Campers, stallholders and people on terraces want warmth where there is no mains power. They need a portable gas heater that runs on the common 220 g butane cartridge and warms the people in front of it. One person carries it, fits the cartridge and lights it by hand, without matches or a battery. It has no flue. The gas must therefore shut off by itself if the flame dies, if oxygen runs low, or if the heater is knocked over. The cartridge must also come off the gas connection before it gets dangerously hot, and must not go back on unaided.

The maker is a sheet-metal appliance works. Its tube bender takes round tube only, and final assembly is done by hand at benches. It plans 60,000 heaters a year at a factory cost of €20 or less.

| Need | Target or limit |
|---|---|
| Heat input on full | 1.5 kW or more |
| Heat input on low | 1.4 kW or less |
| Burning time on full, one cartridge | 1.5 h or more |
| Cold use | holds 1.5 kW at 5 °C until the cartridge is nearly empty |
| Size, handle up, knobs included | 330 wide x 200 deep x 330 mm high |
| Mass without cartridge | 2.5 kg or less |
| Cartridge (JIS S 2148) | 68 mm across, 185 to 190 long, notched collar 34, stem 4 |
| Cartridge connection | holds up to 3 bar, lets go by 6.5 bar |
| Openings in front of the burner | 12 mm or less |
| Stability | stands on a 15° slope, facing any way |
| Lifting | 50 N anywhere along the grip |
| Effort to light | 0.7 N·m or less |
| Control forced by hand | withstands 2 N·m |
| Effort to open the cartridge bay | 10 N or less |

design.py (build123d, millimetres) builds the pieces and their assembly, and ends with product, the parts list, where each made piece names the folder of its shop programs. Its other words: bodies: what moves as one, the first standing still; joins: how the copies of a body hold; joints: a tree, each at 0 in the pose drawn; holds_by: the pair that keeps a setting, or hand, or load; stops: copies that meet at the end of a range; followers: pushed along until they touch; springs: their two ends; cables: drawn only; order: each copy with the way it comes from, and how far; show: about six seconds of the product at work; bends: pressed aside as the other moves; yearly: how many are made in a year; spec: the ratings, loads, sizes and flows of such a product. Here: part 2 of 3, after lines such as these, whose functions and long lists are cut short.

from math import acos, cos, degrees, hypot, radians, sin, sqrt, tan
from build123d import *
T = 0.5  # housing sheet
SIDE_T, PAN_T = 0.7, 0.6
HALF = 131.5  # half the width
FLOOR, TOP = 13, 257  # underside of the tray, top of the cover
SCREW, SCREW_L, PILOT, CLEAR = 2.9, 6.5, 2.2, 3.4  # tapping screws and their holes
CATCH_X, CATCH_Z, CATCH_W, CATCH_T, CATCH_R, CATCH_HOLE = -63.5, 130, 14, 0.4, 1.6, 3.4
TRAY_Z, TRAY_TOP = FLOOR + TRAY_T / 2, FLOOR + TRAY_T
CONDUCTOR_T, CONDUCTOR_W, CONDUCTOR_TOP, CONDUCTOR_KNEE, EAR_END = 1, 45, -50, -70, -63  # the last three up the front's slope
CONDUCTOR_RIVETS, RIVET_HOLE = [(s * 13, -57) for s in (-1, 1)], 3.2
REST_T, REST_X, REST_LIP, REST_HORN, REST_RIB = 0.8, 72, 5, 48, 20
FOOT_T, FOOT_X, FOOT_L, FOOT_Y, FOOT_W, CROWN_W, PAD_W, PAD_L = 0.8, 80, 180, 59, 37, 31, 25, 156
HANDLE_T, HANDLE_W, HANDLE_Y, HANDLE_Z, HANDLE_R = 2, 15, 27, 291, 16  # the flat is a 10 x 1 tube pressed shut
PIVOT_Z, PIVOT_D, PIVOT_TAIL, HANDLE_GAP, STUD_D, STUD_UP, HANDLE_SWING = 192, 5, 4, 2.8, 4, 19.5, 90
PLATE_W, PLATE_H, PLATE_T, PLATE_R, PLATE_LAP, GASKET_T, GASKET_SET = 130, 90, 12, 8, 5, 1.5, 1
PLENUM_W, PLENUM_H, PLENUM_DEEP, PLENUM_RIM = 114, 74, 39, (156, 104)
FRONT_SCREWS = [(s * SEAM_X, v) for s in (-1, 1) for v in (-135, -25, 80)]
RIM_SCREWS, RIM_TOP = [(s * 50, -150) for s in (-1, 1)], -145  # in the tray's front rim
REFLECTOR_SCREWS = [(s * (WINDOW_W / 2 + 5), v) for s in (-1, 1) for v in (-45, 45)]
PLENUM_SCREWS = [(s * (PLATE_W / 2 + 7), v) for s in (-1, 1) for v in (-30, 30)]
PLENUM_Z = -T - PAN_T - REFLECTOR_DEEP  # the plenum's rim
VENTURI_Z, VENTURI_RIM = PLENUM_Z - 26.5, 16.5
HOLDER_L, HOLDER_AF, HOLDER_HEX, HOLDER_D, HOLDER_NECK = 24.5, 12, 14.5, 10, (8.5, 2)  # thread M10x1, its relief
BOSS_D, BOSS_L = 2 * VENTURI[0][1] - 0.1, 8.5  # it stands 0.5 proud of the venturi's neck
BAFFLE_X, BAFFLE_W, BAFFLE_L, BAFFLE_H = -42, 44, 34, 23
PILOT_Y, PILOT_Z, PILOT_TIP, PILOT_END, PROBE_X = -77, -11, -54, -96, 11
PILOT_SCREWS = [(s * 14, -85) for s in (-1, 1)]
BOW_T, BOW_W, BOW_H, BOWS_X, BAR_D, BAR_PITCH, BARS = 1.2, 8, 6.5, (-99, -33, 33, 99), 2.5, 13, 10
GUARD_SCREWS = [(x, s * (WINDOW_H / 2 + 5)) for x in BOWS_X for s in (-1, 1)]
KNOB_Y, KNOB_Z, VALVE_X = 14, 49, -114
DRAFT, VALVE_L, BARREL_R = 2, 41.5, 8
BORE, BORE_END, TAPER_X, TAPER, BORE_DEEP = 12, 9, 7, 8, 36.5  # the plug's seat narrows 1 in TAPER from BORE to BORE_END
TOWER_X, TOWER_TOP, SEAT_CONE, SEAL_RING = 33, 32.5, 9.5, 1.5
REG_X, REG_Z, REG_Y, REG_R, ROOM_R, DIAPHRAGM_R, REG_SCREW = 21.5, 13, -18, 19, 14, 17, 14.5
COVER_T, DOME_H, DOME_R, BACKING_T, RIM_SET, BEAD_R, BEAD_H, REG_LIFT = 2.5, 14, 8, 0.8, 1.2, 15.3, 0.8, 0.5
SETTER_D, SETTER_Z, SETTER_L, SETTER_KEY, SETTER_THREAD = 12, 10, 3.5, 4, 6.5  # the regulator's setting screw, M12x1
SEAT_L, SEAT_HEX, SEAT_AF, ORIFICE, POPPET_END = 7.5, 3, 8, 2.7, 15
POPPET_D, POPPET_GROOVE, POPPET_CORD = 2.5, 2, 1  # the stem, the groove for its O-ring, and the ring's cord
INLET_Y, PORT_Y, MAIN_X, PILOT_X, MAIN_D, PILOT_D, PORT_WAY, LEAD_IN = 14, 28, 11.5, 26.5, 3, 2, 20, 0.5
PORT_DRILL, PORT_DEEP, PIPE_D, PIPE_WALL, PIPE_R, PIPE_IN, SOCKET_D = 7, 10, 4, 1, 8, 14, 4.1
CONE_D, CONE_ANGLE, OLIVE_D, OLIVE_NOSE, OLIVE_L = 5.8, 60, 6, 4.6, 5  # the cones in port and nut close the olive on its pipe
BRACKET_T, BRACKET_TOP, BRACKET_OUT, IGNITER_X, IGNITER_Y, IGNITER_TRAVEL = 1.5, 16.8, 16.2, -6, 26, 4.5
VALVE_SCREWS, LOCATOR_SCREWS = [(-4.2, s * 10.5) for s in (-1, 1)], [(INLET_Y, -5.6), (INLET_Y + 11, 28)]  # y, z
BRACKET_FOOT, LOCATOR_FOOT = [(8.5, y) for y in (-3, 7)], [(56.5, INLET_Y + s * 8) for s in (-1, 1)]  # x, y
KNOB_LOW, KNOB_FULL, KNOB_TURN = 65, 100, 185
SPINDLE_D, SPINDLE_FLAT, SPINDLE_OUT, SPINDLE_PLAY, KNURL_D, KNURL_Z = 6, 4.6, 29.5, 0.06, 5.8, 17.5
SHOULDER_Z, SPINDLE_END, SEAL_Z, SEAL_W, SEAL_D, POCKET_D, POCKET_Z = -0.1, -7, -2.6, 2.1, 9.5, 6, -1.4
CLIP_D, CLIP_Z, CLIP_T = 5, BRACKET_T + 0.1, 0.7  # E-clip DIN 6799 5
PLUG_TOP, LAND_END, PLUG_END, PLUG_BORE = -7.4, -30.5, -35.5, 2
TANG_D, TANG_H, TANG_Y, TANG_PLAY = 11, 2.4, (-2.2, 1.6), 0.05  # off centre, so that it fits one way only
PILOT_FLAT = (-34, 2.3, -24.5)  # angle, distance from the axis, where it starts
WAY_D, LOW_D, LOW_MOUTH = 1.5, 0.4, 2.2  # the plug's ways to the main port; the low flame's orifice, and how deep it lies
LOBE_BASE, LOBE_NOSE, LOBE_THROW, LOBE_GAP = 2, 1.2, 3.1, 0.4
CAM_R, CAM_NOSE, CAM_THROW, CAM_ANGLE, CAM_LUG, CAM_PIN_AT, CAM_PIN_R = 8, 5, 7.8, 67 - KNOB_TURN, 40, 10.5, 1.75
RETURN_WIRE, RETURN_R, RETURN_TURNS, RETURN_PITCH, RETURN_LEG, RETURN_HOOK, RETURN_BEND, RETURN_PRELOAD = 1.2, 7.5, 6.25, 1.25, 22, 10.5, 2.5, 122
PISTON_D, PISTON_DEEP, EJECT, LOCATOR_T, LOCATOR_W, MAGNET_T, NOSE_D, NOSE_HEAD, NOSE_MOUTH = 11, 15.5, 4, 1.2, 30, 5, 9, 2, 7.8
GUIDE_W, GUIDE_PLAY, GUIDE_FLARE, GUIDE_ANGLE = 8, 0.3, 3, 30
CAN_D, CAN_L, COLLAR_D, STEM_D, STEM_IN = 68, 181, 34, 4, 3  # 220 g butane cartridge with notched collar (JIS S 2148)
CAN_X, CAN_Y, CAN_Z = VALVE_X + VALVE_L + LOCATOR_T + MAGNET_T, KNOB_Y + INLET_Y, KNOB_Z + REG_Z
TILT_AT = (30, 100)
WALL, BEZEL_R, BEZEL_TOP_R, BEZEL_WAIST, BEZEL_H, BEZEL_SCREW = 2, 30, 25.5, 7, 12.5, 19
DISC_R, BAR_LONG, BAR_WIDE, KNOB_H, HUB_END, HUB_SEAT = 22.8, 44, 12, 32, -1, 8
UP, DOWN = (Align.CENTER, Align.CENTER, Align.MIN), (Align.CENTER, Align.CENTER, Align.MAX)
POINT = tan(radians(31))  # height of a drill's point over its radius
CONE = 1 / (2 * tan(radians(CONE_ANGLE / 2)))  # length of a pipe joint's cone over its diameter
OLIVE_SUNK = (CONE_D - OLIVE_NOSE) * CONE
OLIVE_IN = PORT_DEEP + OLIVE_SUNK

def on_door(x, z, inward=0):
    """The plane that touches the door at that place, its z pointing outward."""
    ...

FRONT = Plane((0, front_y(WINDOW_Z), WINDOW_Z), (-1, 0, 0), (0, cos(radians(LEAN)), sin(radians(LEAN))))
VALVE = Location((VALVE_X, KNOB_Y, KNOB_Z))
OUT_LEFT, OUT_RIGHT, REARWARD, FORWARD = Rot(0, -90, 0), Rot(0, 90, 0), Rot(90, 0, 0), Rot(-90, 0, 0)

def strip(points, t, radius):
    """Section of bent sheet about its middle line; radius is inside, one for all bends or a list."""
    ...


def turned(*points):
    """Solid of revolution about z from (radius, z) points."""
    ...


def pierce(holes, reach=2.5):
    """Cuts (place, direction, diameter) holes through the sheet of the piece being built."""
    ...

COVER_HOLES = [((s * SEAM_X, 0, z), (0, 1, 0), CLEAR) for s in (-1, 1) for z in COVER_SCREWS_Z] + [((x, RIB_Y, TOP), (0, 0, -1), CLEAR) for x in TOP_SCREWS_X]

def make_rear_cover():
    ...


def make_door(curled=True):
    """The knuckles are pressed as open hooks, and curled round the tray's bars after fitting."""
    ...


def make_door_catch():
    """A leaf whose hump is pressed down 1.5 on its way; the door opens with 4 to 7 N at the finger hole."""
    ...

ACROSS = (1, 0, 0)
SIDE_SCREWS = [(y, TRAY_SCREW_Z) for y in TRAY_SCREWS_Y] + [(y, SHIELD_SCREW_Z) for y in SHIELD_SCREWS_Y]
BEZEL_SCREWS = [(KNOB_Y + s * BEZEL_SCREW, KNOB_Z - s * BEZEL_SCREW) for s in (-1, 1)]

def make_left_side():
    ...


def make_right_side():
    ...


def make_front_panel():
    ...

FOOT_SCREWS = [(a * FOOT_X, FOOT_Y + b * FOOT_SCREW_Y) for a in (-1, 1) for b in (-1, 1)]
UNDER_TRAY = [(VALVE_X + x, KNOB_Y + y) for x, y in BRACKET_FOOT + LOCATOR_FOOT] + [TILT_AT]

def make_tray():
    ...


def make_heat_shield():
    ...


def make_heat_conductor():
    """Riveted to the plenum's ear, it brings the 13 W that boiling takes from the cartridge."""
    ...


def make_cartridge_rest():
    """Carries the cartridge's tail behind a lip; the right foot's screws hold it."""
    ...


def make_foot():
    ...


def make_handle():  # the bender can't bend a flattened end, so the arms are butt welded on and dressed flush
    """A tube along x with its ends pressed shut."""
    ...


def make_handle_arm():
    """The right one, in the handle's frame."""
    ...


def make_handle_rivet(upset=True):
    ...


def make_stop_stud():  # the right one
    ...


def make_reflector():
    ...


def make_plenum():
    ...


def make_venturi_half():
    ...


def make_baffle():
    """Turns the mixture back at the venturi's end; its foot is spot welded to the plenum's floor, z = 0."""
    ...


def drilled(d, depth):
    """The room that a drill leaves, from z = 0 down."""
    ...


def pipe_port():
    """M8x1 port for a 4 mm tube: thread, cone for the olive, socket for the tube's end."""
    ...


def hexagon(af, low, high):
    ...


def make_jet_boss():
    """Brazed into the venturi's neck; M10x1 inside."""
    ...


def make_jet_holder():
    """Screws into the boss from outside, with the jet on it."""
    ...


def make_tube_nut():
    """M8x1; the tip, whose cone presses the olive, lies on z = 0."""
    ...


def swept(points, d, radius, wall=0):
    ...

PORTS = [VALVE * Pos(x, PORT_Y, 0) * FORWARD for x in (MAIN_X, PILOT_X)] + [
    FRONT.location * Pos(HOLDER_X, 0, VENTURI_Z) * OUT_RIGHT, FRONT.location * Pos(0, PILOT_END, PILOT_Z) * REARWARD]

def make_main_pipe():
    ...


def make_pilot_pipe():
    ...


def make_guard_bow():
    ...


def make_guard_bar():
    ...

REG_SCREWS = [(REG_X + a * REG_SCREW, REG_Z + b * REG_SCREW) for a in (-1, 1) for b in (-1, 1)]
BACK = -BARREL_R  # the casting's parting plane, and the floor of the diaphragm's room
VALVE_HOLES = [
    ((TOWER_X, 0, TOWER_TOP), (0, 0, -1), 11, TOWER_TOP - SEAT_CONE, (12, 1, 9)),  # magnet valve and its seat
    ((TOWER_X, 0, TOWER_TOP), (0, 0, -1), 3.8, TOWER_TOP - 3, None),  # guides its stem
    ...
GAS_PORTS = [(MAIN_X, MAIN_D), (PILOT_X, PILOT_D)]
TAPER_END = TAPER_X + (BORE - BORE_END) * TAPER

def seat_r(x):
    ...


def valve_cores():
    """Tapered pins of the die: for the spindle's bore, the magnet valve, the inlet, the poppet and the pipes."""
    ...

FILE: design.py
def make_valve_casting():
    plan = Plane.XZ.offset(-BACK)  # sketches in x and z; their normal points to the diaphragm
    with BuildPart() as casting:
        for x, z, length, width, top, turn in (
                (VALVE_L / 2, 0, VALVE_L + 30, 17, BARREL_R, 0),  # barrel
                (TOWER_X, 25, 60, 17, BARREL_R, 90),  # tower of the magnet valve
                (VALVE_L, REG_Z, 44, 17.5, INLET_Y + 8, 0),  # inlet boss
                *[(VALVE_L, z, 22, 8.5, y + 3.5, 0) for y, z in LOCATOR_SCREWS],
                *[(0, z, 19, 7.5, y + 3.5, 0) for y, z in VALVE_SCREWS]):
            with BuildPart():
                with BuildSketch(plan):
                    with Locations((x, z)):
                        SlotOverall(length, width, rotation=turn)
                block = extrude(amount=BACK - top, taper=DRAFT)
                fillet(block.faces().sort_by(Axis.Y)[-1].edges(), width / 2 - (top - BACK) * tan(radians(DRAFT)) - 0.5)
        for x, z, r, top in ((MAIN_X, 0, 7.2, PORT_Y), (PILOT_X, 0, 7.2, PORT_Y), (REG_X, REG_Z, 6, POPPET_END + 4)):
            with BuildSketch(plan):
                with Locations((x, z)):
                    Circle(r)
            extrude(amount=BACK - top, taper=DRAFT)
        with Locations((0, 0, TOWER_TOP)):
            Box(VALVE_L, 60, 60, align=(Align.MIN, Align.CENTER, Align.MAX), mode=Mode.INTERSECT)
        with BuildSketch(mode=Mode.PRIVATE) as flange:  # the regulator
            Circle(REG_R)
            with GridLocations(2 * REG_SCREW, 2 * REG_SCREW, 2, 2):
                Circle(3.8)
            fillet([v for v in flange.vertices() if abs(hypot(v.X, v.Y) - REG_R) < 0.01 and abs(v.Y) > 1], 2)
        for way, high in ((REARWARD, BACK - REG_Y), (FORWARD, 2.5)):
            add(Pos(REG_X, BACK, REG_Z) * way * extrude(flange.sketch, amount=high, taper=DRAFT, mode=Mode.PRIVATE))
        with Locations(Location((REG_X, REG_Y, REG_Z)) * REARWARD):
            add(turned((0, 1), (0, REG_Y - BACK), (ROOM_R - 1.5, REG_Y - BACK), (ROOM_R - 0.5, REG_Y - BACK + 1), (ROOM_R, -RIM_SET),
                       (BEAD_R - 0.1, -RIM_SET), (BEAD_R + 0.1, -RIM_SET - BEAD_H), (DIAPHRAGM_R + 0.1, -RIM_SET - BEAD_H), (DIAPHRAGM_R + 0.2, 1)), mode=Mode.SUBTRACT)
        add(valve_cores(), mode=Mode.SUBTRACT)
    return casting.part


def make_valve_body():
    with BuildPart() as body:
        add(make_valve_casting())
        for at, along, d, depth, thread in VALVE_HOLES:
            with Locations(Plane(at, z_dir=-Vector(along))):
                add(drilled(d, depth), mode=Mode.SUBTRACT)
                if thread:
                    Cylinder(thread[0] / 2, thread[2], align=DOWN, mode=Mode.SUBTRACT)
                if along == (-1, 0, 0) and d == PISTON_D:  # lead-in for the O-ring
                    Cone(d / 2, d / 2 + LEAD_IN, LEAD_IN, align=DOWN, mode=Mode.SUBTRACT)
        for x, d in GAS_PORTS:
            with Locations(Location((x, PORT_Y, 0)) * FORWARD):
                add([pipe_port(), drilled(MAIN_D, PORT_WAY), drilled(d, PORT_Y - 3)], mode=Mode.SUBTRACT)
        with Locations(Location(OUT_LEFT)):  # the plug's seat, fine bored
            add(drilled(BORE_END, BORE_DEEP), mode=Mode.SUBTRACT)
            add(turned((0, 0), (0, -TAPER_END), (BORE_END / 2, -TAPER_END), (BORE / 2, -TAPER_X), (BORE / 2, -LEAD_IN), (BORE / 2 + LEAD_IN, 0)), mode=Mode.SUBTRACT)
    return body.part


def lobe(base, nose, throw, angle):
    """Tangent cam: two circles and the straight flanks between them."""
    c = (base - nose) / throw
    s = sqrt(1 - c * c)
    with BuildSketch(mode=Mode.PRIVATE) as cam:
        with BuildLine():
            ThreePointArc((base * c, base * s), (-base, 0), (base * c, -base * s))
            ThreePointArc((throw + nose * c, -nose * s), (throw + nose, 0), (throw + nose * c, nose * s))
            for k in (-1, 1):
                Line((base * c, k * base * s), (throw + nose * c, k * nose * s))
        make_face()
    return cam.sketch.rotate(Axis.Z, angle)


SPINDLE_R, CAM_Z = (BORE - SPINDLE_PLAY) / 2, CLIP_Z + CLIP_T + 0.2
PLUG_SPRING = dict(wire=0.5, outer=5.6, active_coils=4, free_length=9, fitted_length=POCKET_Z - PLUG_TOP)
PLUG_WAYS = [(90 - KNOB_FULL, WAY_D, seat_r(MAIN_X) - 0.3), (90 - KNOB_LOW, WAY_D, LOW_MOUTH), (90 - KNOB_LOW, LOW_D, seat_r(MAIN_X) - 0.6)]  # angle, drill, depth


def make_spindle():
    """z points to the knob. Its collar and an E-clip hold it in the bracket both ways; its slot turns the plug."""
    with BuildPart() as spindle:
        add(turned((POCKET_D / 2, SPINDLE_END), (SPINDLE_R - 0.3, SPINDLE_END), (SPINDLE_R, SPINDLE_END + 0.3), (SPINDLE_R, SHOULDER_Z), (SPINDLE_D / 2, SHOULDER_Z),
                   (SPINDLE_D / 2, KNURL_Z), (KNURL_D / 2, KNURL_Z), (KNURL_D / 2, SPINDLE_OUT - 0.5), (KNURL_D / 2 - 0.5, SPINDLE_OUT), (0, SPINDLE_OUT),
                   (0, POCKET_Z), (POCKET_D / 2, POCKET_Z)))
        for d, z, width in ((SEAL_D, SEAL_Z - SEAL_W / 2, SEAL_W), (CLIP_D, CLIP_Z, CLIP_T + 0.05)):
            with Locations((0, 0, z)):
                add(make_ring(d, BORE, width), mode=Mode.SUBTRACT)
        with Locations((0, sum(TANG_Y) / 2, SPINDLE_END)):
            Box(BORE, TANG_Y[1] - TANG_Y[0] + 2 * TANG_PLAY, TANG_H, align=UP, mode=Mode.SUBTRACT)
        with Locations((SPINDLE_FLAT - SPINDLE_D / 2, 0, CLIP_Z + CLIP_T)):
            Box(BORE, BORE, SPINDLE_OUT, align=(Align.MIN, Align.CENTER, Align.MIN), mode=Mode.SUBTRACT)
    return spindle.part


def make_plug():
    """Shut, the ports lie along +y and the magnet valve along +x."""
    angle, out, start = PILOT_FLAT
    with BuildPart() as plug:
        add(turned((0, LAND_END), (seat_r(-LAND_END), LAND_END), (seat_r(-PLUG_TOP), PLUG_TOP), (0, PLUG_TOP)))
        with BuildSketch(Plane.XY.offset(LAND_END)):
            add(lobe(LOBE_BASE, LOBE_NOSE, LOBE_THROW, -KNOB_TURN))
        extrude(amount=PLUG_END - LAND_END)
        with BuildSketch(Plane.XY.offset(PLUG_TOP)):  # the tang, on both sides of the spring
            Circle(TANG_D / 2)
            Circle(POCKET_D / 2, mode=Mode.SUBTRACT)
            with Locations((0, sum(TANG_Y) / 2)):
                Rectangle(BORE, TANG_Y[1] - TANG_Y[0], mode=Mode.INTERSECT)
        extrude(amount=TANG_H)
        Cylinder(PLUG_BORE / 2, -PLUG_END, align=DOWN, mode=Mode.SUBTRACT)
        with Locations(Rot(0, 0, angle) * Pos(out, 0, LAND_END)):
            Box(BORE, BORE, start - LAND_END, align=(Align.MIN, Align.CENTER, Align.MIN), mode=Mode.SUBTRACT)
        for turn, d, depth in PLUG_WAYS:
            with Locations(Rot(0, 0, turn) * Pos(seat_r(MAIN_X), 0, -MAIN_X) * OUT_RIGHT):
                add(drilled(d, depth), mode=Mode.SUBTRACT)
    return plug.part


def make_plug_spring():
    return make_spring(**PLUG_SPRING)


def d_hole(d, play):
    with BuildSketch(mode=Mode.PRIVATE) as hole:
        Circle(d / 2 + play)
        with Locations((SPINDLE_FLAT - SPINDLE_D / 2 + play, 0)):
            Rectangle(BORE, BORE, align=(Align.MIN, Align.CENTER), mode=Mode.SUBTRACT)
    return hole.sketch


def sector(inner, outer, start, size):
    with BuildSketch(mode=Mode.PRIVATE) as piece:
        with BuildLine():
            a, b = CenterArc((0, 0), inner, start, size), CenterArc((0, 0), outer, start, size)
            Line(a @ 0, b @ 0)
            Line(a @ 1, b @ 1)
        make_face()
    return piece.sketch


CAM_W, CAM_TOP, LUG_START = 2.5, 1 - IGNITER_X, 90 - (KNOB_TURN + CAM_LUG) / 2


def make_igniter_cam(cast=False):
    """The lobe presses the igniter and its pin winds the return spring; the lug runs in the bracket's slot and ends the knob's travel."""
    with BuildPart() as cam:
        with BuildSketch(Plane.XY.offset(CAM_TOP)):
            add(lobe(CAM_R, CAM_NOSE, CAM_THROW, CAM_ANGLE))
        extrude(amount=-CAM_W)
        with Locations((0, 0, CAM_Z)):
            Cone(CAM_R - 0.2, CAM_R - 0.05, CAM_TOP - CAM_W - CAM_Z, align=UP)
        with Locations((0, 0, CAM_TOP)):
            Cone(6.1, 5.9, BRACKET_OUT - CAM_TOP, align=UP)
            with PolarLocations(CAM_PIN_AT, 1, CAM_ANGLE):
                Cone(CAM_PIN_R + 0.15, CAM_PIN_R - 0.05, BRACKET_OUT - CAM_TOP, align=UP)
        with BuildSketch(Plane.XY.offset(CAM_Z)):
            add(sector(5.8, CAM_R - 0.3, LUG_START, CAM_LUG))
        extrude(amount=0.2 - CAM_Z)
        with BuildSketch(Plane.XY.offset(CAM_Z)):  # cored with draft, then drilled and broached
            add(d_hole(SPINDLE_D, -0.1 if cast else 0.04))
        extrude(amount=BRACKET_OUT - CAM_Z, taper=1.7 * cast, mode=Mode.SUBTRACT)
    return cam.part


# The return spring's coil ends where its free leg, which rests under the bracket's top flange, meets the cam's pin at KNOB_FULL
COIL_END = CAM_ANGLE + KNOB_FULL - degrees(acos((RETURN_R + RETURN_WIRE / 2 + CAM_PIN_R) / CAM_PIN_AT))
COIL = Pos(0, 0, CAM_TOP + RETURN_WIRE / 2 + 0.15) * Rot(0, 0, COIL_END - 360 * RETURN_TURNS)
FREE_LEG = (BRACKET_TOP - (RETURN_R + RETURN_WIRE / 2) * cos(radians(COIL_END))) / -sin(radians(COIL_END))
ANCHOR = (COIL * Pos(RETURN_R - (BRACKET_T - RETURN_WIRE) / 2, -RETURN_LEG)).position  # the hole on whose side the hooked leg presses


def make_return_spring():
    with BuildPart() as spring:
        with BuildLine():
            coil = Helix(RETURN_PITCH, RETURN_PITCH * RETURN_TURNS, RETURN_R)
            FilletPolyline((RETURN_R, -RETURN_LEG, -RETURN_HOOK), (RETURN_R, -RETURN_LEG, 0), coil @ 0, radius=RETURN_BEND)
            PolarLine(coil @ 1, FREE_LEG, 360 * RETURN_TURNS + 90)
        with BuildSketch(Plane.XY.offset(-RETURN_HOOK)), Locations((RETURN_R, -RETURN_LEG)):
            Circle(RETURN_WIRE / 2)
        sweep(is_frenet=True)
    return spring.part

def make_valve_bracket():
    t, low, top = BRACKET_T, TRAY_TOP - KNOB_Z + BRACKET_T / 2, BRACKET_TOP + BRACKET_T / 2
    with BuildPart() as bracket:
        with BuildSketch(Plane.XZ.offset(-BACK)):
            add(strip([(-BRACKET_OUT, top), (-t / 2, top), (-t / 2, low), (14, low)], t, t))
        extrude(amount=-20)
        with BuildSketch(Plane.YZ.offset(-BRACKET_OUT)):  # the igniter's plate hangs from the top flange
            add(strip([(12, top), (IGNITER_Y + t / 2, top), (IGNITER_Y + t / 2, -8.5)], t, t))
        extrude(amount=BRACKET_OUT + 2.3)
        with Locations((-2 * t - 0.5, 12, top)):
            Box(10, 2, 2 * t, align=(Align.MIN, Align.MIN, Align.CENTER), mode=Mode.SUBTRACT)
        with BuildSketch(Plane(OUT_LEFT)):
            Circle(SPINDLE_D / 2 + 0.2)
            add(sector(5.5, CAM_R, LUG_START, CAM_LUG + KNOB_TURN))
            with Locations((ANCHOR.X, ANCHOR.Y)):
                Circle(t / 2)
        extrude(amount=t, mode=Mode.SUBTRACT)
        pierce([((0, y, z), ACROSS, CLEAR) for y, z in VALVE_SCREWS] + [((x, y, low), (0, 0, 1), PILOT + 0.2) for x, y in BRACKET_FOOT])
        pierce([((IGNITER_X, IGNITER_Y, 0), (0, 1, 0), 10.2)])
    return bracket.part


def dome_room():
    """Inside the regulator cover, whose rim lies on z = 0; its roof backs the diaphragm's plate."""
    with BuildPart() as room:
        add(turned((0, 0), (ROOM_R - 1, 0), (ROOM_R - 1.6, 2.2), (5.3, 2.9), (4.7, DOME_H), (0, DOME_H)))
        fillet(room.edges().filter_by(GeomType.CIRCLE).sort_by(Axis.Z)[1:3], 1)
    return room.part


def make_regulator_cover(cast=False):
    with BuildPart() as cover:
        with BuildSketch():
            RectangleRounded(2 * REG_R, 2 * REG_R, REG_R - REG_SCREW)
        extrude(amount=COVER_T, taper=DRAFT)
        add(turned((0, 1), (ROOM_R + 2.5, 1), (ROOM_R + 0.3, 4.4), (DOME_R + 0.4, 5.2), (DOME_R, DOME_H), (0, DOME_H)))
        fillet([e for e in cover.edges().filter_by(GeomType.CIRCLE) if e.is_closed and e.center().Z < DOME_H - 1], 1)
        add(dome_room(), mode=Mode.SUBTRACT)
        with GridLocations(2 * REG_SCREW, 2 * REG_SCREW, 2, 2):
            Cone(CLEAR / 2, CLEAR / 2 + 0.2, COVER_T, align=UP, mode=Mode.SUBTRACT)
        if not cast:
            with Locations((0, 0, DOME_H)):
                Cylinder(SETTER_D / 2 - 0.5, DOME_H, align=DOWN, mode=Mode.SUBTRACT)
                Cylinder(SETTER_D / 2, SETTER_THREAD, align=DOWN, mode=Mode.SUBTRACT)
    return cover.part

def make_setting_screw():
    """Set on the test rig, 3 kPa a turn, and sealed with lacquer; its key hole vents the dome."""
    r = SETTER_D / 2
    with BuildPart() as screw:
        add(turned((0, 0), (r - 0.6, 0), (r, 0.6), (r, SETTER_L), (0, SETTER_L)))
        add(hexagon(SETTER_KEY, 0, SETTER_L), mode=Mode.SUBTRACT)
    return screw.part


BUTTON, PLATE_D = -2.5, 19  # the diaphragm's button, which the poppet follows; its backing plate


def make_diaphragm():
    """The rim is squeezed from 1.5 to RIM_SET, and its bead lies in a groove; the rolling fold lets the middle rise."""
    rim = -RIM_SET - 0.15
    with BuildPart() as diaphragm:
        with BuildSketch(Plane.XZ):
            with BuildLine():
                Polyline((10.2, 0), (0, 0), (0, BUTTON), (2.5, BUTTON), (3.5, -0.8), (9.6, -0.8))
                ThreePointArc((9.6, -0.8), (11.7, -1.9), (13.7, -0.9))
                Polyline((13.7, -0.9), (14.2, rim), (BEAD_R, rim), (BEAD_R + 0.3, rim - BEAD_H), (DIAPHRAGM_R, rim - BEAD_H), (DIAPHRAGM_R, 0.15), (13.2, 0.15))
                ThreePointArc((13.2, 0.15), (11.7, -1.1), (10.2, 0))
            make_face()
        revolve(axis=Axis.Z)
    return diaphragm.part


PLATE_BOSS = (4.2, 1.4)  # top and height of the emboss that centres the spring


def make_diaphragm_plate():
    d, h = PLATE_BOSS
    with BuildPart() as plate:
        Cylinder(PLATE_D / 2, BACKING_T, align=UP)
        for z, mode in ((BACKING_T, Mode.ADD), (0, Mode.SUBTRACT)):
            with Locations((0, 0, z)):
                Cone(d / 2 + h, d / 2, h, align=UP, mode=mode)
    return plate.part


REG_SPRING = dict(wire=0.8, outer=9, active_coils=5, free_length=15.5, fitted_length=SETTER_Z - BACKING_T)
POPPET_TOP = REG_Y - BUTTON  # y of the stem's tip
POPPET_STEM, POPPET_R = BACK + SEAT_L + REG_LIFT + POPPET_CORD - POPPET_TOP, POPPET_D / 2
POPPET_SPRING = dict(wire=0.3, outer=3.8, active_coils=10, free_length=17.5, fitted_length=round(POPPET_END + 0.4 - POPPET_TOP - POPPET_STEM - 1.5, 1))
POPPET = [(0, -5), (POPPET_R - 0.2, -5), (POPPET_R, -4.7), (POPPET_R, -1.5), (2, -1.5), (2.2, -1.3), (2.2, -0.2), (2, 0),
          (POPPET_R, 0), (POPPET_R, POPPET_STEM - 0.2), (POPPET_R - 0.2, POPPET_STEM), (0, POPPET_STEM)]


def make_spring(outer, wire, fitted_length, **_):
    with BuildPart() as spring:
        Cylinder(outer / 2, fitted_length, align=UP)
        Cylinder(outer / 2 - wire, fitted_length, align=UP, mode=Mode.SUBTRACT)
    return spring.part


def make_regulator_spring():
    return make_spring(**REG_SPRING)


def make_poppet_spring():
    return make_spring(**POPPET_SPRING)


def make_poppet():
    """Its O-ring lies in a rolled groove under the head, whose shoulder lifts it off the seat against the cartridge's pressure."""
    with BuildPart() as poppet:
        add(turned(*POPPET))
        add(make_ring(POPPET_GROOVE, POPPET_D, POPPET_CORD), mode=Mode.SUBTRACT)
    return poppet.part


def make_regulator_seat():
    """M6x0.75, set with thread sealant; the poppet's ring shuts on its lower face."""
    with BuildPart() as seat:
        add(turned((0, -SEAT_L), (2.55, -SEAT_L), (3, 0.45 - SEAT_L), (3, -1.2), (2.45, -1.2), (2.45, 0), (0, 0)))
        add(hexagon(SEAT_AF, 0, SEAT_HEX))
        Cylinder(ORIFICE / 2, 20, mode=Mode.SUBTRACT)
    return seat.part


# The inlet nose, with z = 0 on the magnet's face
NOSE_NECK = MAGNET_T + LOCATOR_T
PISTON_R, PISTON_L, PISTON_GROOVE, TAIL_D = (PISTON_D - 0.06) / 2, 4, 8.6, 7.6
PISTON_TOP = -NOSE_NECK - EJECT
PISTON_SEAL = PISTON_TOP - PISTON_L / 2
NOSE_BORE, NOSE_GROOVE = 2.5, (6.4, -2.2, -0.3)  # groove of the stem's O-ring: diameter, from, to
EJECTOR_D = 10
PISTON_END, EJECTOR_SEAT = (-NOSE_NECK - PISTON_DEEP - POINT * (PISTON_D - d) / 2 for d in (TAIL_D, EJECTOR_D))  # tail and spring rest on the bore's cone
EJECTOR_SPRING = dict(wire=0.8, outer=EJECTOR_D, active_coils=4.5, free_length=21, fitted_length=round(PISTON_TOP - PISTON_L - EJECTOR_SEAT, 1))


def make_inlet_nose():
    """Its cone leads the cartridge's 4 mm stem into the seal. It is a piston: too much pressure pushes the cartridge off the magnet, and the spring behind it keeps it off."""
    (d, low, high), socket, back = NOSE_GROOVE, STEM_D / 2 + 0.1, PISTON_TOP - PISTON_L
    with BuildPart() as nose:
        add(turned((NOSE_BORE / 2, PISTON_END), (TAIL_D / 2, PISTON_END), (TAIL_D / 2, back), (PISTON_R, back), (PISTON_R, PISTON_TOP), (NOSE_D / 2, PISTON_TOP),
                   (NOSE_D / 2, NOSE_HEAD), (NOSE_MOUTH / 2, NOSE_HEAD), (socket, NOSE_HEAD - NOSE_MOUTH / 2 + socket),
                   (socket, high), (d / 2, high), (d / 2, low), (socket, low), (socket, -STEM_IN), (NOSE_BORE / 2, -STEM_IN)))
        with Locations((0, 0, PISTON_SEAL - SEAL_W / 2)):
            add(make_ring(PISTON_GROOVE, PISTON_D, SEAL_W), mode=Mode.SUBTRACT)
    return nose.part


def make_ejector_spring():
    return make_spring(**EJECTOR_SPRING)


def make_locator():
    """The valve's second leg. It carries the magnet and keeps the nose in; flared fingers centre the cartridge's collar, and a tab enters its notch."""
    t, x, low, tab = LOCATOR_T, VALVE_L + LOCATOR_T / 2, TRAY_TOP - KNOB_Z + LOCATOR_T / 2, REG_Z + COLLAR_D / 2 - 0.4
    with BuildPart() as locator:
        with BuildSketch(Plane.XZ.offset(-INLET_Y)):
            add(strip([(x + 19, low), (x, low), (x, TOWER_TOP)], t, t))
        extrude(amount=LOCATOR_W / 2, both=True)
        with Locations((x, INLET_Y, tab - 3.5)):
            Box(2 * t, 7.5, 10, align=UP, mode=Mode.SUBTRACT)
        with BuildSketch(Plane.XZ.offset(-INLET_Y)):
            add(strip([(x, tab - 6), (x, tab), (VALVE_L + NOSE_NECK + 3.5, tab)], t, t))
        extrude(amount=2.25, both=True)
        with BuildSketch(Plane.XY.offset(REG_Z)), Locations((0, INLET_Y)):
            side, knee = (COLLAR_D + t) / 2 + GUIDE_PLAY, VALVE_L + NOSE_NECK + 0.5
            half = [(x, side), (knee, side), (knee + GUIDE_FLARE * cos(radians(GUIDE_ANGLE)), side + GUIDE_FLARE * sin(radians(GUIDE_ANGLE)))]
            add(strip([(u, -v) for u, v in half[::-1]] + half, t, t))
        extrude(amount=GUIDE_W / 2, both=True)
        pierce([((x, y, z), ACROSS, CLEAR) for y, z in LOCATOR_SCREWS] + [((x, INLET_Y, REG_Z), ACROSS, NOSE_D + 0.4)])
        pierce([((u, v, low), (0, 0, 1), PILOT + 0.2) for u, v in LOCATOR_FOOT])
    return locator.part


def bezel_room():
    with BuildPart() as room:
        add(turned((0, 0), (BEZEL_R - WALL, 0), (BEZEL_R - WALL - 0.3, BEZEL_WAIST - 0.6), (DISC_R + 1, BEZEL_H - 1.2), (DISC_R + 0.9, BEZEL_H), (0, BEZEL_H)))
        bosses = PolarLocations(BEZEL_SCREW * sqrt(2), 2, -45)
        with BuildSketch(), bosses, Locations((3, 0)):
            SlotCenterToCenter(6, 5.6)
        extrude(amount=BEZEL_H, taper=-1, mode=Mode.SUBTRACT)
        with Locations(bosses.locations):
            Cylinder(1.15, 7, align=UP)
    return room.part


def make_bezel():
    with BuildPart() as bezel:
        add(turned((0, 0), (BEZEL_R, 0), (BEZEL_R - 0.15, BEZEL_WAIST), (BEZEL_TOP_R, BEZEL_H), (0, BEZEL_H)))
        fillet(bezel.edges().filter_by(GeomType.CIRCLE).sort_by(Axis.Z)[1], 5)
        fillet(bezel.edges().filter_by(GeomType.CIRCLE).sort_by(Axis.Z)[-1], 1)
        add(bezel_room(), mode=Mode.SUBTRACT)
    return bezel.part


def make_knob():
    low, tip = BEZEL_H - WALL, SPINDLE_OUT - HALF - VALVE_X

    def grip(off):
        with BuildPart(mode=Mode.PRIVATE) as bar:
            with BuildSketch(Plane.XY.offset(low)):
                RectangleRounded(BAR_LONG - 2 * off, BAR_WIDE + 0.6 - 2 * off, 3 - off)
            extrude(amount=KNOB_H, taper=1.5)
            with Locations(Location((0, 0, KNOB_H - 70), (90, 0, 0))):
                Cylinder(70 - off, 30, mode=Mode.INTERSECT)
            fillet(bar.faces().sort_by(Axis.Z)[-1].edges(), max(2 - off, 0.3))
        return bar.part

    with BuildPart() as knob:
        with Locations((0, 0, low)):
            Cylinder(DISC_R, WALL, align=UP)
        add(grip(0))
        fillet(knob.faces().filter_by(Plane.XY).sort_by(Axis.Z)[1].inner_wires()[0].edges(), 0.4)
        add(grip(WALL), mode=Mode.SUBTRACT)
        with Locations((0, 0, HUB_END)):  # hub
            Cone(4.8, 5.2, KNOB_H - HUB_END - 1.5, align=UP, rotation=(0, 0, 90))
            Cone(3.4, 3.2, tip - HUB_SEAT - HUB_END, align=UP, mode=Mode.SUBTRACT)
        with BuildSketch(Plane.XY.offset(tip)):  # takes the spindle's knurled end
            add(d_hole(KNURL_D, -0.04))
        extrude(amount=-HUB_SEAT, mode=Mode.SUBTRACT)
        with BuildSketch(Plane.XY.offset(tip)):
            add(d_hole(KNURL_D, -0.2))
        extrude(amount=KNOB_H - WALL - tip, taper=0.7, mode=Mode.SUBTRACT)
    return knob.part


# Bought parts
def make_screw(d=SCREW, length=SCREW_L, tip=0.3, taper=2.3):
    with BuildPart() as screw:
        add(turned((0, -length), (tip, -length), (d / 2, taper - length), (d / 2, 0), (2.75, 0), (2.75, 2.4), (0, 2.4)))
        fillet(screw.edges().group_by(Axis.Z)[-1], 1.3)
        for angle in (0, 90):
            with BuildSketch(Plane.XZ.rotated((0, 0, angle))):
                Polygon((-1.6, 2.5), (-0.4, 0.7), (0.4, 0.7), (1.6, 2.5), align=None)
            extrude(amount=0.35, both=True, mode=Mode.SUBTRACT)
    return screw.part


def make_rivet(grip):
    return turned((0, -grip - 1.5), (1.5, -grip - 1.2), (2.6, -grip), (1.5, -grip), (1.5, 0), (2.6, 0), (2.3, 0.8), (1.3, 1.4), (0, 1.6))


def make_blind_rivet(grip):
    """3.2 across, as set, with the stump of its mandrel."""
    return turned((0, -grip - 3.5), (1.7, -grip - 2.6), (2.3, -grip - 1.1), (2.1, -grip), (1.6, -grip), (1.6, 0), (3.35, 0), (3.35, 0.45), (2.1, 1.05), (1, 1.3), (1, 0.4), (0, 0.4))


def make_ring(bore, outside, high):
    return turned((bore / 2, 0), (outside / 2, 0), (outside / 2, high), (bore / 2, high))


def make_e_clip():
    """Open toward +y."""
    with BuildPart() as clip:
        add(make_ring(CLIP_D, 11, CLIP_T))
        Box(4.2, 6, CLIP_T, align=(Align.CENTER, Align.MIN, Align.MIN), mode=Mode.SUBTRACT)
    return clip.part


def make_nut(af, high, d):
    with BuildPart() as nut:
        add(hexagon(af, 0, high).rotate(Axis.Z, 90))
        Cylinder(d / 2, high, align=UP, mode=Mode.SUBTRACT)
    return nut.part


def make_o_ring(bore, cord):
    return Solid.make_torus((bore + cord) / 2, cord / 2)


def make_olive():
    r, nose, run = OLIVE_D / 2, OLIVE_NOSE / 2, (OLIVE_D - OLIVE_NOSE) * CONE
    return turned((PIPE_D / 2, 0), (nose, 0), (r, run), (r, OLIVE_L - run), (nose, OLIVE_L), (PIPE_D / 2, OLIVE_L))


def make_jet():
    with BuildPart() as jet:
        add(turned((0, -4), (2.1, -4), (2.5, -3.6), (2.5, 0), (2.7, 3), (1.8, 4), (0, 4)))
        add(hexagon(6, 0, 3))
        add(turned((0, -4), (1.1, -4), (1.1, 2.3), (0.2, 3.2), (0.2, 4), (0, 4)), mode=Mode.SUBTRACT)
    return jet.part


def make_burner_plate():
    with BuildPart() as plate:
        with BuildSketch():
            RectangleRounded(PLATE_W, PLATE_H, PLATE_R)
            with GridLocations(7, 7, 16, 11):
                Circle(1.75, mode=Mode.SUBTRACT)
        extrude(amount=-PLATE_T)
    return plate.part


def make_gasket():
    with BuildPart() as gasket:
        with BuildSketch():
            RectangleRounded(PLATE_W, PLATE_H, PLATE_R)
            RectangleRounded(PLATE_W - 2 * PLATE_LAP, PLATE_H - 2 * PLATE_LAP, 4, mode=Mode.SUBTRACT)
        extrude(amount=GASKET_T / 2, both=True)
    return gasket.part


def make_pilot_burner():
    """Bracket and pilot tube, in the frame FRONT."""
    with BuildPart() as pilot:
        with BuildSketch(Plane.YZ):
            add(strip([(PILOT_Y - 13, -T - 0.6), (PILOT_Y, -T - 0.6), (PILOT_Y, PILOT_Z - 7)], 1.2, 1.2))
        extrude(amount=19, both=True)
        with Locations(Location((0, PILOT_END, PILOT_Z)) * REARWARD):
            add(hexagon(11, -16.5, 0))
            Cylinder(3.5, PILOT_TIP - PILOT_END, align=DOWN)
            add([pipe_port(), turned((0, 0), (0, PILOT_END - PILOT_TIP), (2.5, PILOT_END - PILOT_TIP), (2.5, -22), (0.3, -21), (1, -15), (1, 0))], mode=Mode.SUBTRACT)
        pierce([((0, PILOT_END + 25, PILOT_Z), (0, 0, 1), 2.5)], 4)  # air hole
        pierce([((u, v, -T), (0, 0, 1), PILOT) for u, v in PILOT_SCREWS] + [((s * PROBE_X, PILOT_Y, PILOT_Z), (0, 1, 0), 5) for s in (-1, 1)])
    return pilot.part


def make_probe(reach, wire, tip):
    """Electrode or thermocouple: a 5 mm body through the pilot's bracket, its tip bent toward the flame."""
    with BuildPart() as probe:
        with Locations(Location((0, PILOT_Y - 10, 0)) * FORWARD):
            Cylinder(2.5, 30, align=UP)
        add(swept([(0, PILOT_Y, 0), (0, tip - 4, 0), (reach, tip, 0)], wire, 2))
    return probe.part


def make_magnet_valve():
    """M12x1; the hexagon bears on z = 0."""
    with BuildPart() as valve:
        add(turned((1.3, -16), (4.5, -16), (4.5, -8.5), (6, -8.5), (6, 0), (5, 0), (5, 8), (0, 8), (0, -8), (1.3, -8)))
        add(hexagon(16, 0, 4))
    return valve.part


def make_magnet_plunger():
    """Armature, rubber-faced disc and stem; shut, the disc lies on the seat's cone."""
    disc = SEAT_CONE - (5.5 - 4) * POINT - TOWER_TOP
    tip = LOBE_BASE + LOBE_GAP - TOWER_TOP
    return turned((0, tip), (1.3, tip), (1.75, tip + 0.4), (1.75, disc), (4, disc), (4, disc + 2), (1.25, disc + 2), (1.25, -9), (0, -9))


BUTTON_OUT = IGNITER_Y - CAM_R - 0.2


def make_igniter_body():
    """M10x1, set along its axis between two nuts; the button points to +z."""
    return turned((0, -42), (1.2, -42), (1.2, -36), (4.2, -36), (4.2, -10), (5, -10), (5, 10), (4.05, 10), (4.05, 2), (0, 2))


def make_igniter_button():
    return turned((0, 2 + IGNITER_TRAVEL), (4, 2 + IGNITER_TRAVEL), (4, BUTTON_OUT - 0.3), (3.7, BUTTON_OUT), (0, BUTTON_OUT))


def make_tilt_switch():
    with BuildPart() as switch:
        with BuildSketch():
            with Locations((7, 0)):
                SlotOverall(26, 12)
            Circle(PILOT / 2, mode=Mode.SUBTRACT)
        extrude(amount=1)
        with Locations((14, 0)):
            Cylinder(6, 18, align=UP)
        with Locations((14, -3, 18), (14, 3, 18)):
            Box(2.8, 0.8, 5, align=UP)
    return switch.part


def make_cartridge():
    """The collar's face lies on z = 0, its notch toward +x."""
    r, c = CAN_D / 2, COLLAR_D / 2
    with BuildPart() as can:
        add(turned((0.8, -STEM_IN), (STEM_D / 2, -STEM_IN), (STEM_D / 2, 2.5), (12, 2.5), (12, 0), (c, 0), (c, 0.4), (14, 0.4), (14, 9), (24, 13), (r - 2, 21), (r, 21),
                   (r, CAN_L), (r - 3, CAN_L), (0, CAN_L - 9), (0, 4), (0.8, 4)))
        with Locations((c, 0, 0)):
            Box(5, 5, 4, mode=Mode.SUBTRACT)
    return can.part


if __name__ == "__main__":
    screw, machine_screw, foot, nut, olive = make_screw(), make_screw(3, 6, 1.15, 0.35), make_foot(), make_tube_nut(), make_olive()
    washer, wave_washer, rivet, stud = make_ring(5.3, 10, 1), make_ring(5.3, 10, 0.5), make_handle_rivet(), make_stop_stud()
    venturi, bow, bar, arm = make_venturi_half(), make_guard_bow(), make_guard_bar(), make_handle_arm()
    long_screw, burner_nut, strip_rivet = make_screw(3, 8, 1.15, 0.35), make_nut(5.5, 2.4, 3), make_rivet(PAN_T + CONDUCTOR_T)
    front, grip = FRONT.location, Pos(0, HANDLE_Y, HANDLE_Z - HANDLE_T / 2)
    pivots = [Pos(s * HALF, HANDLE_Y, PIVOT_Z) * way for s, way in ((-1, OUT_LEFT), (1, OUT_RIGHT))]
    spindle, knob = VALVE * OUT_LEFT, Pos(-HALF, KNOB_Y, KNOB_Z) * OUT_LEFT
    regulator = VALVE * Pos(REG_X, REG_Y, REG_Z) * REARWARD
    poppet = regulator * Pos(0, 0, BUTTON - POPPET_STEM)
    collar = Pos(CAN_X, CAN_Y, CAN_Z) * OUT_RIGHT * Rot(0, 0, 180)
    tower, igniter = VALVE * Pos(TOWER_X, 0, TOWER_TOP), VALVE * Pos(IGNITER_X, IGNITER_Y, 0) * REARWARD

    assembly = Compound(children=[
        Location() * make_tray(),  # Tray-1
        *[Pos(s * FOOT_X, FOOT_Y, 0) * foot for s in (-1, 1)],  # Foot
        Location() * make_left_side(),  # Left side-1
        Location() * make_right_side(),  # Right side-1
        Location() * make_rear_cover(),  # Rear cover-1
        Location() * make_door(),  # Door-1
        Pos(CATCH_X, 0, 0) * make_door_catch(),  # Door catch-1
        on_door(CATCH_X, CATCH_Z).location * make_blind_rivet(T + CATCH_T + 0.05),  # Catch rivet-1
        Location() * make_heat_shield(),  # Heat shield-1
        Location() * make_heat_conductor(),  # Heat conductor-1
        *[front * Pos(u, v, PLENUM_Z) * strip_rivet for u, v in CONDUCTOR_RIVETS],  # Conductor rivet
        Location() * make_cartridge_rest(),  # Cartridge rest-1
        grip * make_handle(),  # Handle-1
        *[grip * Rot(0, 0, a) * arm for a in (180, 0)],  # Handle arm
        *[p * Pos(0, 0, HANDLE_GAP + HANDLE_T) * rivet for p in pivots],  # Handle rivet
        *[p * Pos(0, 0, z) * washer for p in pivots for z in (0, 1)],  # Washer
        *[p * Pos(0, 0, HANDLE_GAP - 0.55) * wave_washer for p in pivots],  # Wave washer
        *[Pos(0, 0, STUD_UP) * p * Pos(0, 0, HANDLE_GAP + HANDLE_T) * stud for p in pivots],  # Stop stud
        front * make_front_panel(),  # Front panel-1
        front * Pos(0, 0, -T) * make_reflector(),  # Reflector-1
        front * Pos(0, 0, PLENUM_Z) * make_plenum(),  # Plenum-1
        *[front * Pos(0, 0, VENTURI_Z) * Rot(a, 0, 0) * venturi for a in (0, 180)],  # Venturi half

        front * Pos(BAFFLE_X, 0, PLENUM_Z - PLENUM_DEEP) * make_baffle(),  # Baffle-1
        PORTS[2] * Pos(0, 0, -HOLDER_HEX - BOSS_L) * make_jet_boss(),  # Jet boss-1
        PORTS[2] * make_jet_holder(),  # Jet holder-1
        PORTS[2] * Pos(0, 0, -HOLDER_L) * Rot(180, 0, 0) * make_jet(),  # Jet-1
        front * Pos(0, 0, PLENUM_Z) * make_burner_plate(),  # Burner plate-1
        front * Pos(0, 0, PLENUM_Z - PLATE_T - GASKET_SET / 2) * make_gasket(),  # Plate gasket-1
        front * make_pilot_burner(),  # Pilot burner-1
        front * Pos(PROBE_X, 0, PILOT_Z) * make_probe(-5.5, 1.2, PILOT_TIP + 3.5),  # Spark electrode-1
        front * Pos(-PROBE_X, 0, PILOT_Z) * make_probe(9, 2.4, PILOT_TIP + 11),  # Thermocouple-1
        *[front * Pos(x, 0, 0) * bow for x in BOWS_X],  # Guard bow
        *[front * Pos(0, (k - (BARS - 1) / 2) * BAR_PITCH, BOW_H + BAR_D / 2) * bar for k in range(BARS)],  # Guard bar
        Location() * make_main_pipe(),  # Main pipe-1
        Location() * make_pilot_pipe(),  # Pilot pipe-1
        *[p * Pos(0, 0, -OLIVE_IN) * olive for p in PORTS],  # Olive
        *[p * Pos(0, 0, OLIVE_L - OLIVE_IN - OLIVE_SUNK) * nut for p in PORTS],  # Tube nut
        VALVE * make_valve_body(),  # Valve body-1
        VALVE * make_valve_bracket(),  # Valve bracket-1
        spindle * make_spindle(),  # Spindle-1
        spindle * Pos(0, 0, SEAL_Z) * make_o_ring(SEAL_D, 1.5),  # Spindle seal-1
        spindle * Pos(0, 0, CLIP_Z + 0.02) * make_e_clip(),  # Spindle clip-1
        spindle * make_plug(),  # Plug-1
        spindle * Pos(0, 0, PLUG_TOP) * make_plug_spring(),  # Plug spring-1
        spindle * make_igniter_cam(),  # Igniter cam-1
        spindle * COIL * make_return_spring(),  # Return spring-1
        knob * make_knob(),  # Knob-1
        knob * make_bezel(),  # Bezel-1
        regulator * make_regulator_cover(),  # Regulator cover-1
        regulator * Pos(0, 0, SETTER_Z) * make_setting_screw(),  # Setting screw-1
        regulator * make_diaphragm(),  # Diaphragm-1
        regulator * make_diaphragm_plate(),  # Diaphragm plate-1
        regulator * Pos(0, 0, BACKING_T) * make_regulator_spring(),  # Regulator spring-1
        regulator * Pos(0, 0, REG_Y - BACK) * make_regulator_seat(),  # Regulator seat-1
        poppet * make_poppet(),  # Poppet-1
        poppet * Pos(0, 0, POPPET_CORD / 2) * make_o_ring(1.8, POPPET_CORD),  # Poppet seal-1
        poppet * Pos(0, 0, -1.5 - POPPET_SPRING["fitted_length"]) * make_poppet_spring(),  # Poppet spring-1
        VALVE * make_locator(),  # Locator-1
        collar * Pos(0, 0, -MAGNET_T) * make_ring(10, 30, MAGNET_T),  # Ring magnet-1
        collar * make_inlet_nose(),  # Inlet nose-1
        collar * Pos(0, 0, sum(NOSE_GROOVE[1:]) / 2) * make_o_ring(3.7, 1.5),  # Stem seal-1
        collar * Pos(0, 0, PISTON_SEAL) * make_o_ring(8.5, 1.5),  # Nose seal-1
        collar * Pos(0, 0, EJECTOR_SEAT) * make_ejector_spring(),  # Ejector spring-1
        collar * make_cartridge(),  # Cartridge-1
        tower * make_ring(12.2, 15.5, SEAL_RING),  # Sealing ring-1
        tower * Pos(0, 0, SEAL_RING) * make_magnet_valve(),  # Magnet valve-1
        tower * make_magnet_plunger(),  # Magnet plunger-1
        igniter * make_igniter_body(),  # Igniter-1
        igniter * make_igniter_button(),  # Igniter button-1
        *[igniter * Pos(0, 0, z) * make_nut(13, 3, 10) for z in (0, -BRACKET_T - 3)],  # Igniter nut
        Pos(*TILT_AT, TRAY_TOP) * make_tilt_switch(),  # Tilt switch-1
        *[VALVE * Pos(x, REG_Y - COVER_T, z) * REARWARD * long_screw for x, z in REG_SCREWS],  # Regulator screw
        *[VALVE * Pos(-BRACKET_T, y, z) * OUT_LEFT * machine_screw for y, z in VALVE_SCREWS],  # Valve screw
        *[VALVE * Pos(VALVE_L + LOCATOR_T, y, z) * OUT_RIGHT * machine_screw for y, z in LOCATOR_SCREWS],  # Locator screw
        *[Plane(at, z_dir=-Vector(along)).location * screw for at, along, _ in COVER_HOLES],  # Cover screw
        *[Pos(s * HALF, y, z) * way * screw for s, way in ((-1, OUT_LEFT), (1, OUT_RIGHT)) for y, z in SIDE_SCREWS],  # Side screw
        *[front * Pos(u, v) * screw for u, v in FRONT_SCREWS + RIM_SCREWS],  # Front screw
        *[front * Pos(u, v) * screw for u, v in REFLECTOR_SCREWS + PILOT_SCREWS],  # Reflector screw
        *[front * Pos(u, v, BOW_T) * screw for u, v in GUARD_SCREWS],  # Guard screw
        *[front * Pos(u, v, PLENUM_Z + PAN_T) * machine_screw for u, v in PLENUM_SCREWS],  # Burner screw
        *[front * Pos(u, v, PLENUM_Z - PAN_T) * Rot(180, 0, 0) * burner_nut for u, v in PLENUM_SCREWS],  # Burner nut
        *[Pos(x, y, TRAY_TOP + REST_T * (x > 0)) * screw for x, y in FOOT_SCREWS],  # Foot screw
        *[Pos(x, y, FLOOR) * Rot(180, 0, 0) * screw for x, y in UNDER_TRAY],  # Tray screw
        *[Pos(SIDE_T - HALF, y, z) * OUT_RIGHT * screw for y, z in BEZEL_SCREWS],  # Bezel screw
    ])


def thread(d, pitch, start, end, male=True):
    return {"male": male, "d": d, "pitch": pitch, "from": list(start), "to": list(end)}


def made(name, material, finish, **more):
    return {name: {"folder": name.lower().replace(" ", "_"), "material": material, "finish": finish, **more}}


def bought(name, what, material, finish, **more):
    return {name: {"bought": what, "material": material, "finish": finish, **more}}


def put(names, way=None, travel=40, **more):
    return {"put": names.split(", "), **({"from": list(way), "travel": travel} if way else {}), **more}


def copies(name, first, last):
    return ", ".join(f"{name}-{k}" for k in range(first, last + 1))


def group(name, *steps):
    return {"group": name, "steps": list(steps)}


def on_front(u, v, w):
    return list(FRONT.from_local_coords((u, v, w)))


def in_valve(x, y, z):
    return [VALVE_X + x, KNOB_Y + y, KNOB_Z + z]


BLACK, BRIGHT, ZINC, GALVANISED, STAINLESS, BRASS = "#1c1c1e paint", "stainless steel", "zinc steel", "galvanised steel DX51D", "stainless steel 430", "brass C360"
LEFT, RIGHT, REAR, AHEAD, ABOVE, BELOW = (-1, 0, 0), (1, 0, 0), (0, -1, 0), (0, 1, 0), (0, 0, 1), (0, 0, -1)
OUT, IN, DOWNHILL = tuple(FRONT.z_dir), tuple(-FRONT.z_dir), tuple(-FRONT.y_dir)
ODS = "oxygen depletion pilot for butane at 170 mbar, 150 W, with electrode and thermocouple"
MAGNET_VALVE = "thermoelectric magnet valve M12x1, 20 mV, rated for 6.5 bar, sets at 1.5 of 2.5 mm"
IGNITER = "piezo igniter M10x1, push button, 15 kV, fires at 3.5 of 4.5 mm"
PORT_THREAD = thread(8, 1, (0, 0, 0), (0, 0, 1.5 - PORT_DEEP), False)
SWITCH_X, SWITCH_TOP = TILT_AT[0] + 14, TRAY_TOP + 23
REG_ROOM = in_valve(REG_X + 8, BACK - 3, REG_Z)

# Gas: the regulator is set to 17 kPa; the 0.40 jet then gives 1.55 kW and the pilot 0.15 kW, 125 g/h in all. The low flame's orifice leaves 1.2 kW.
# Knob: shut at 0. The low way opens before the pilot does, and the full way follows. From 123 degrees only the pilot has gas;
# there, against the return spring, the knob sets the magnet valve and sparks. Damping gas-cock grease on the taper slows its way back to full; the grade is to be tried.
# Overpressure: the magnet holds the collar with 50 to 63 N, so the piston and its 15 N spring throw the cartridge at 4.4 to 5.7 bar.
# It stays off until it is pushed home by hand: the spring then holds with 10.6 N, and the magnet pulls with 5 to 6.5 N.
product = {
    "name": "Portable butane radiant heater 1.7 kW",
    "yearly": 60000,
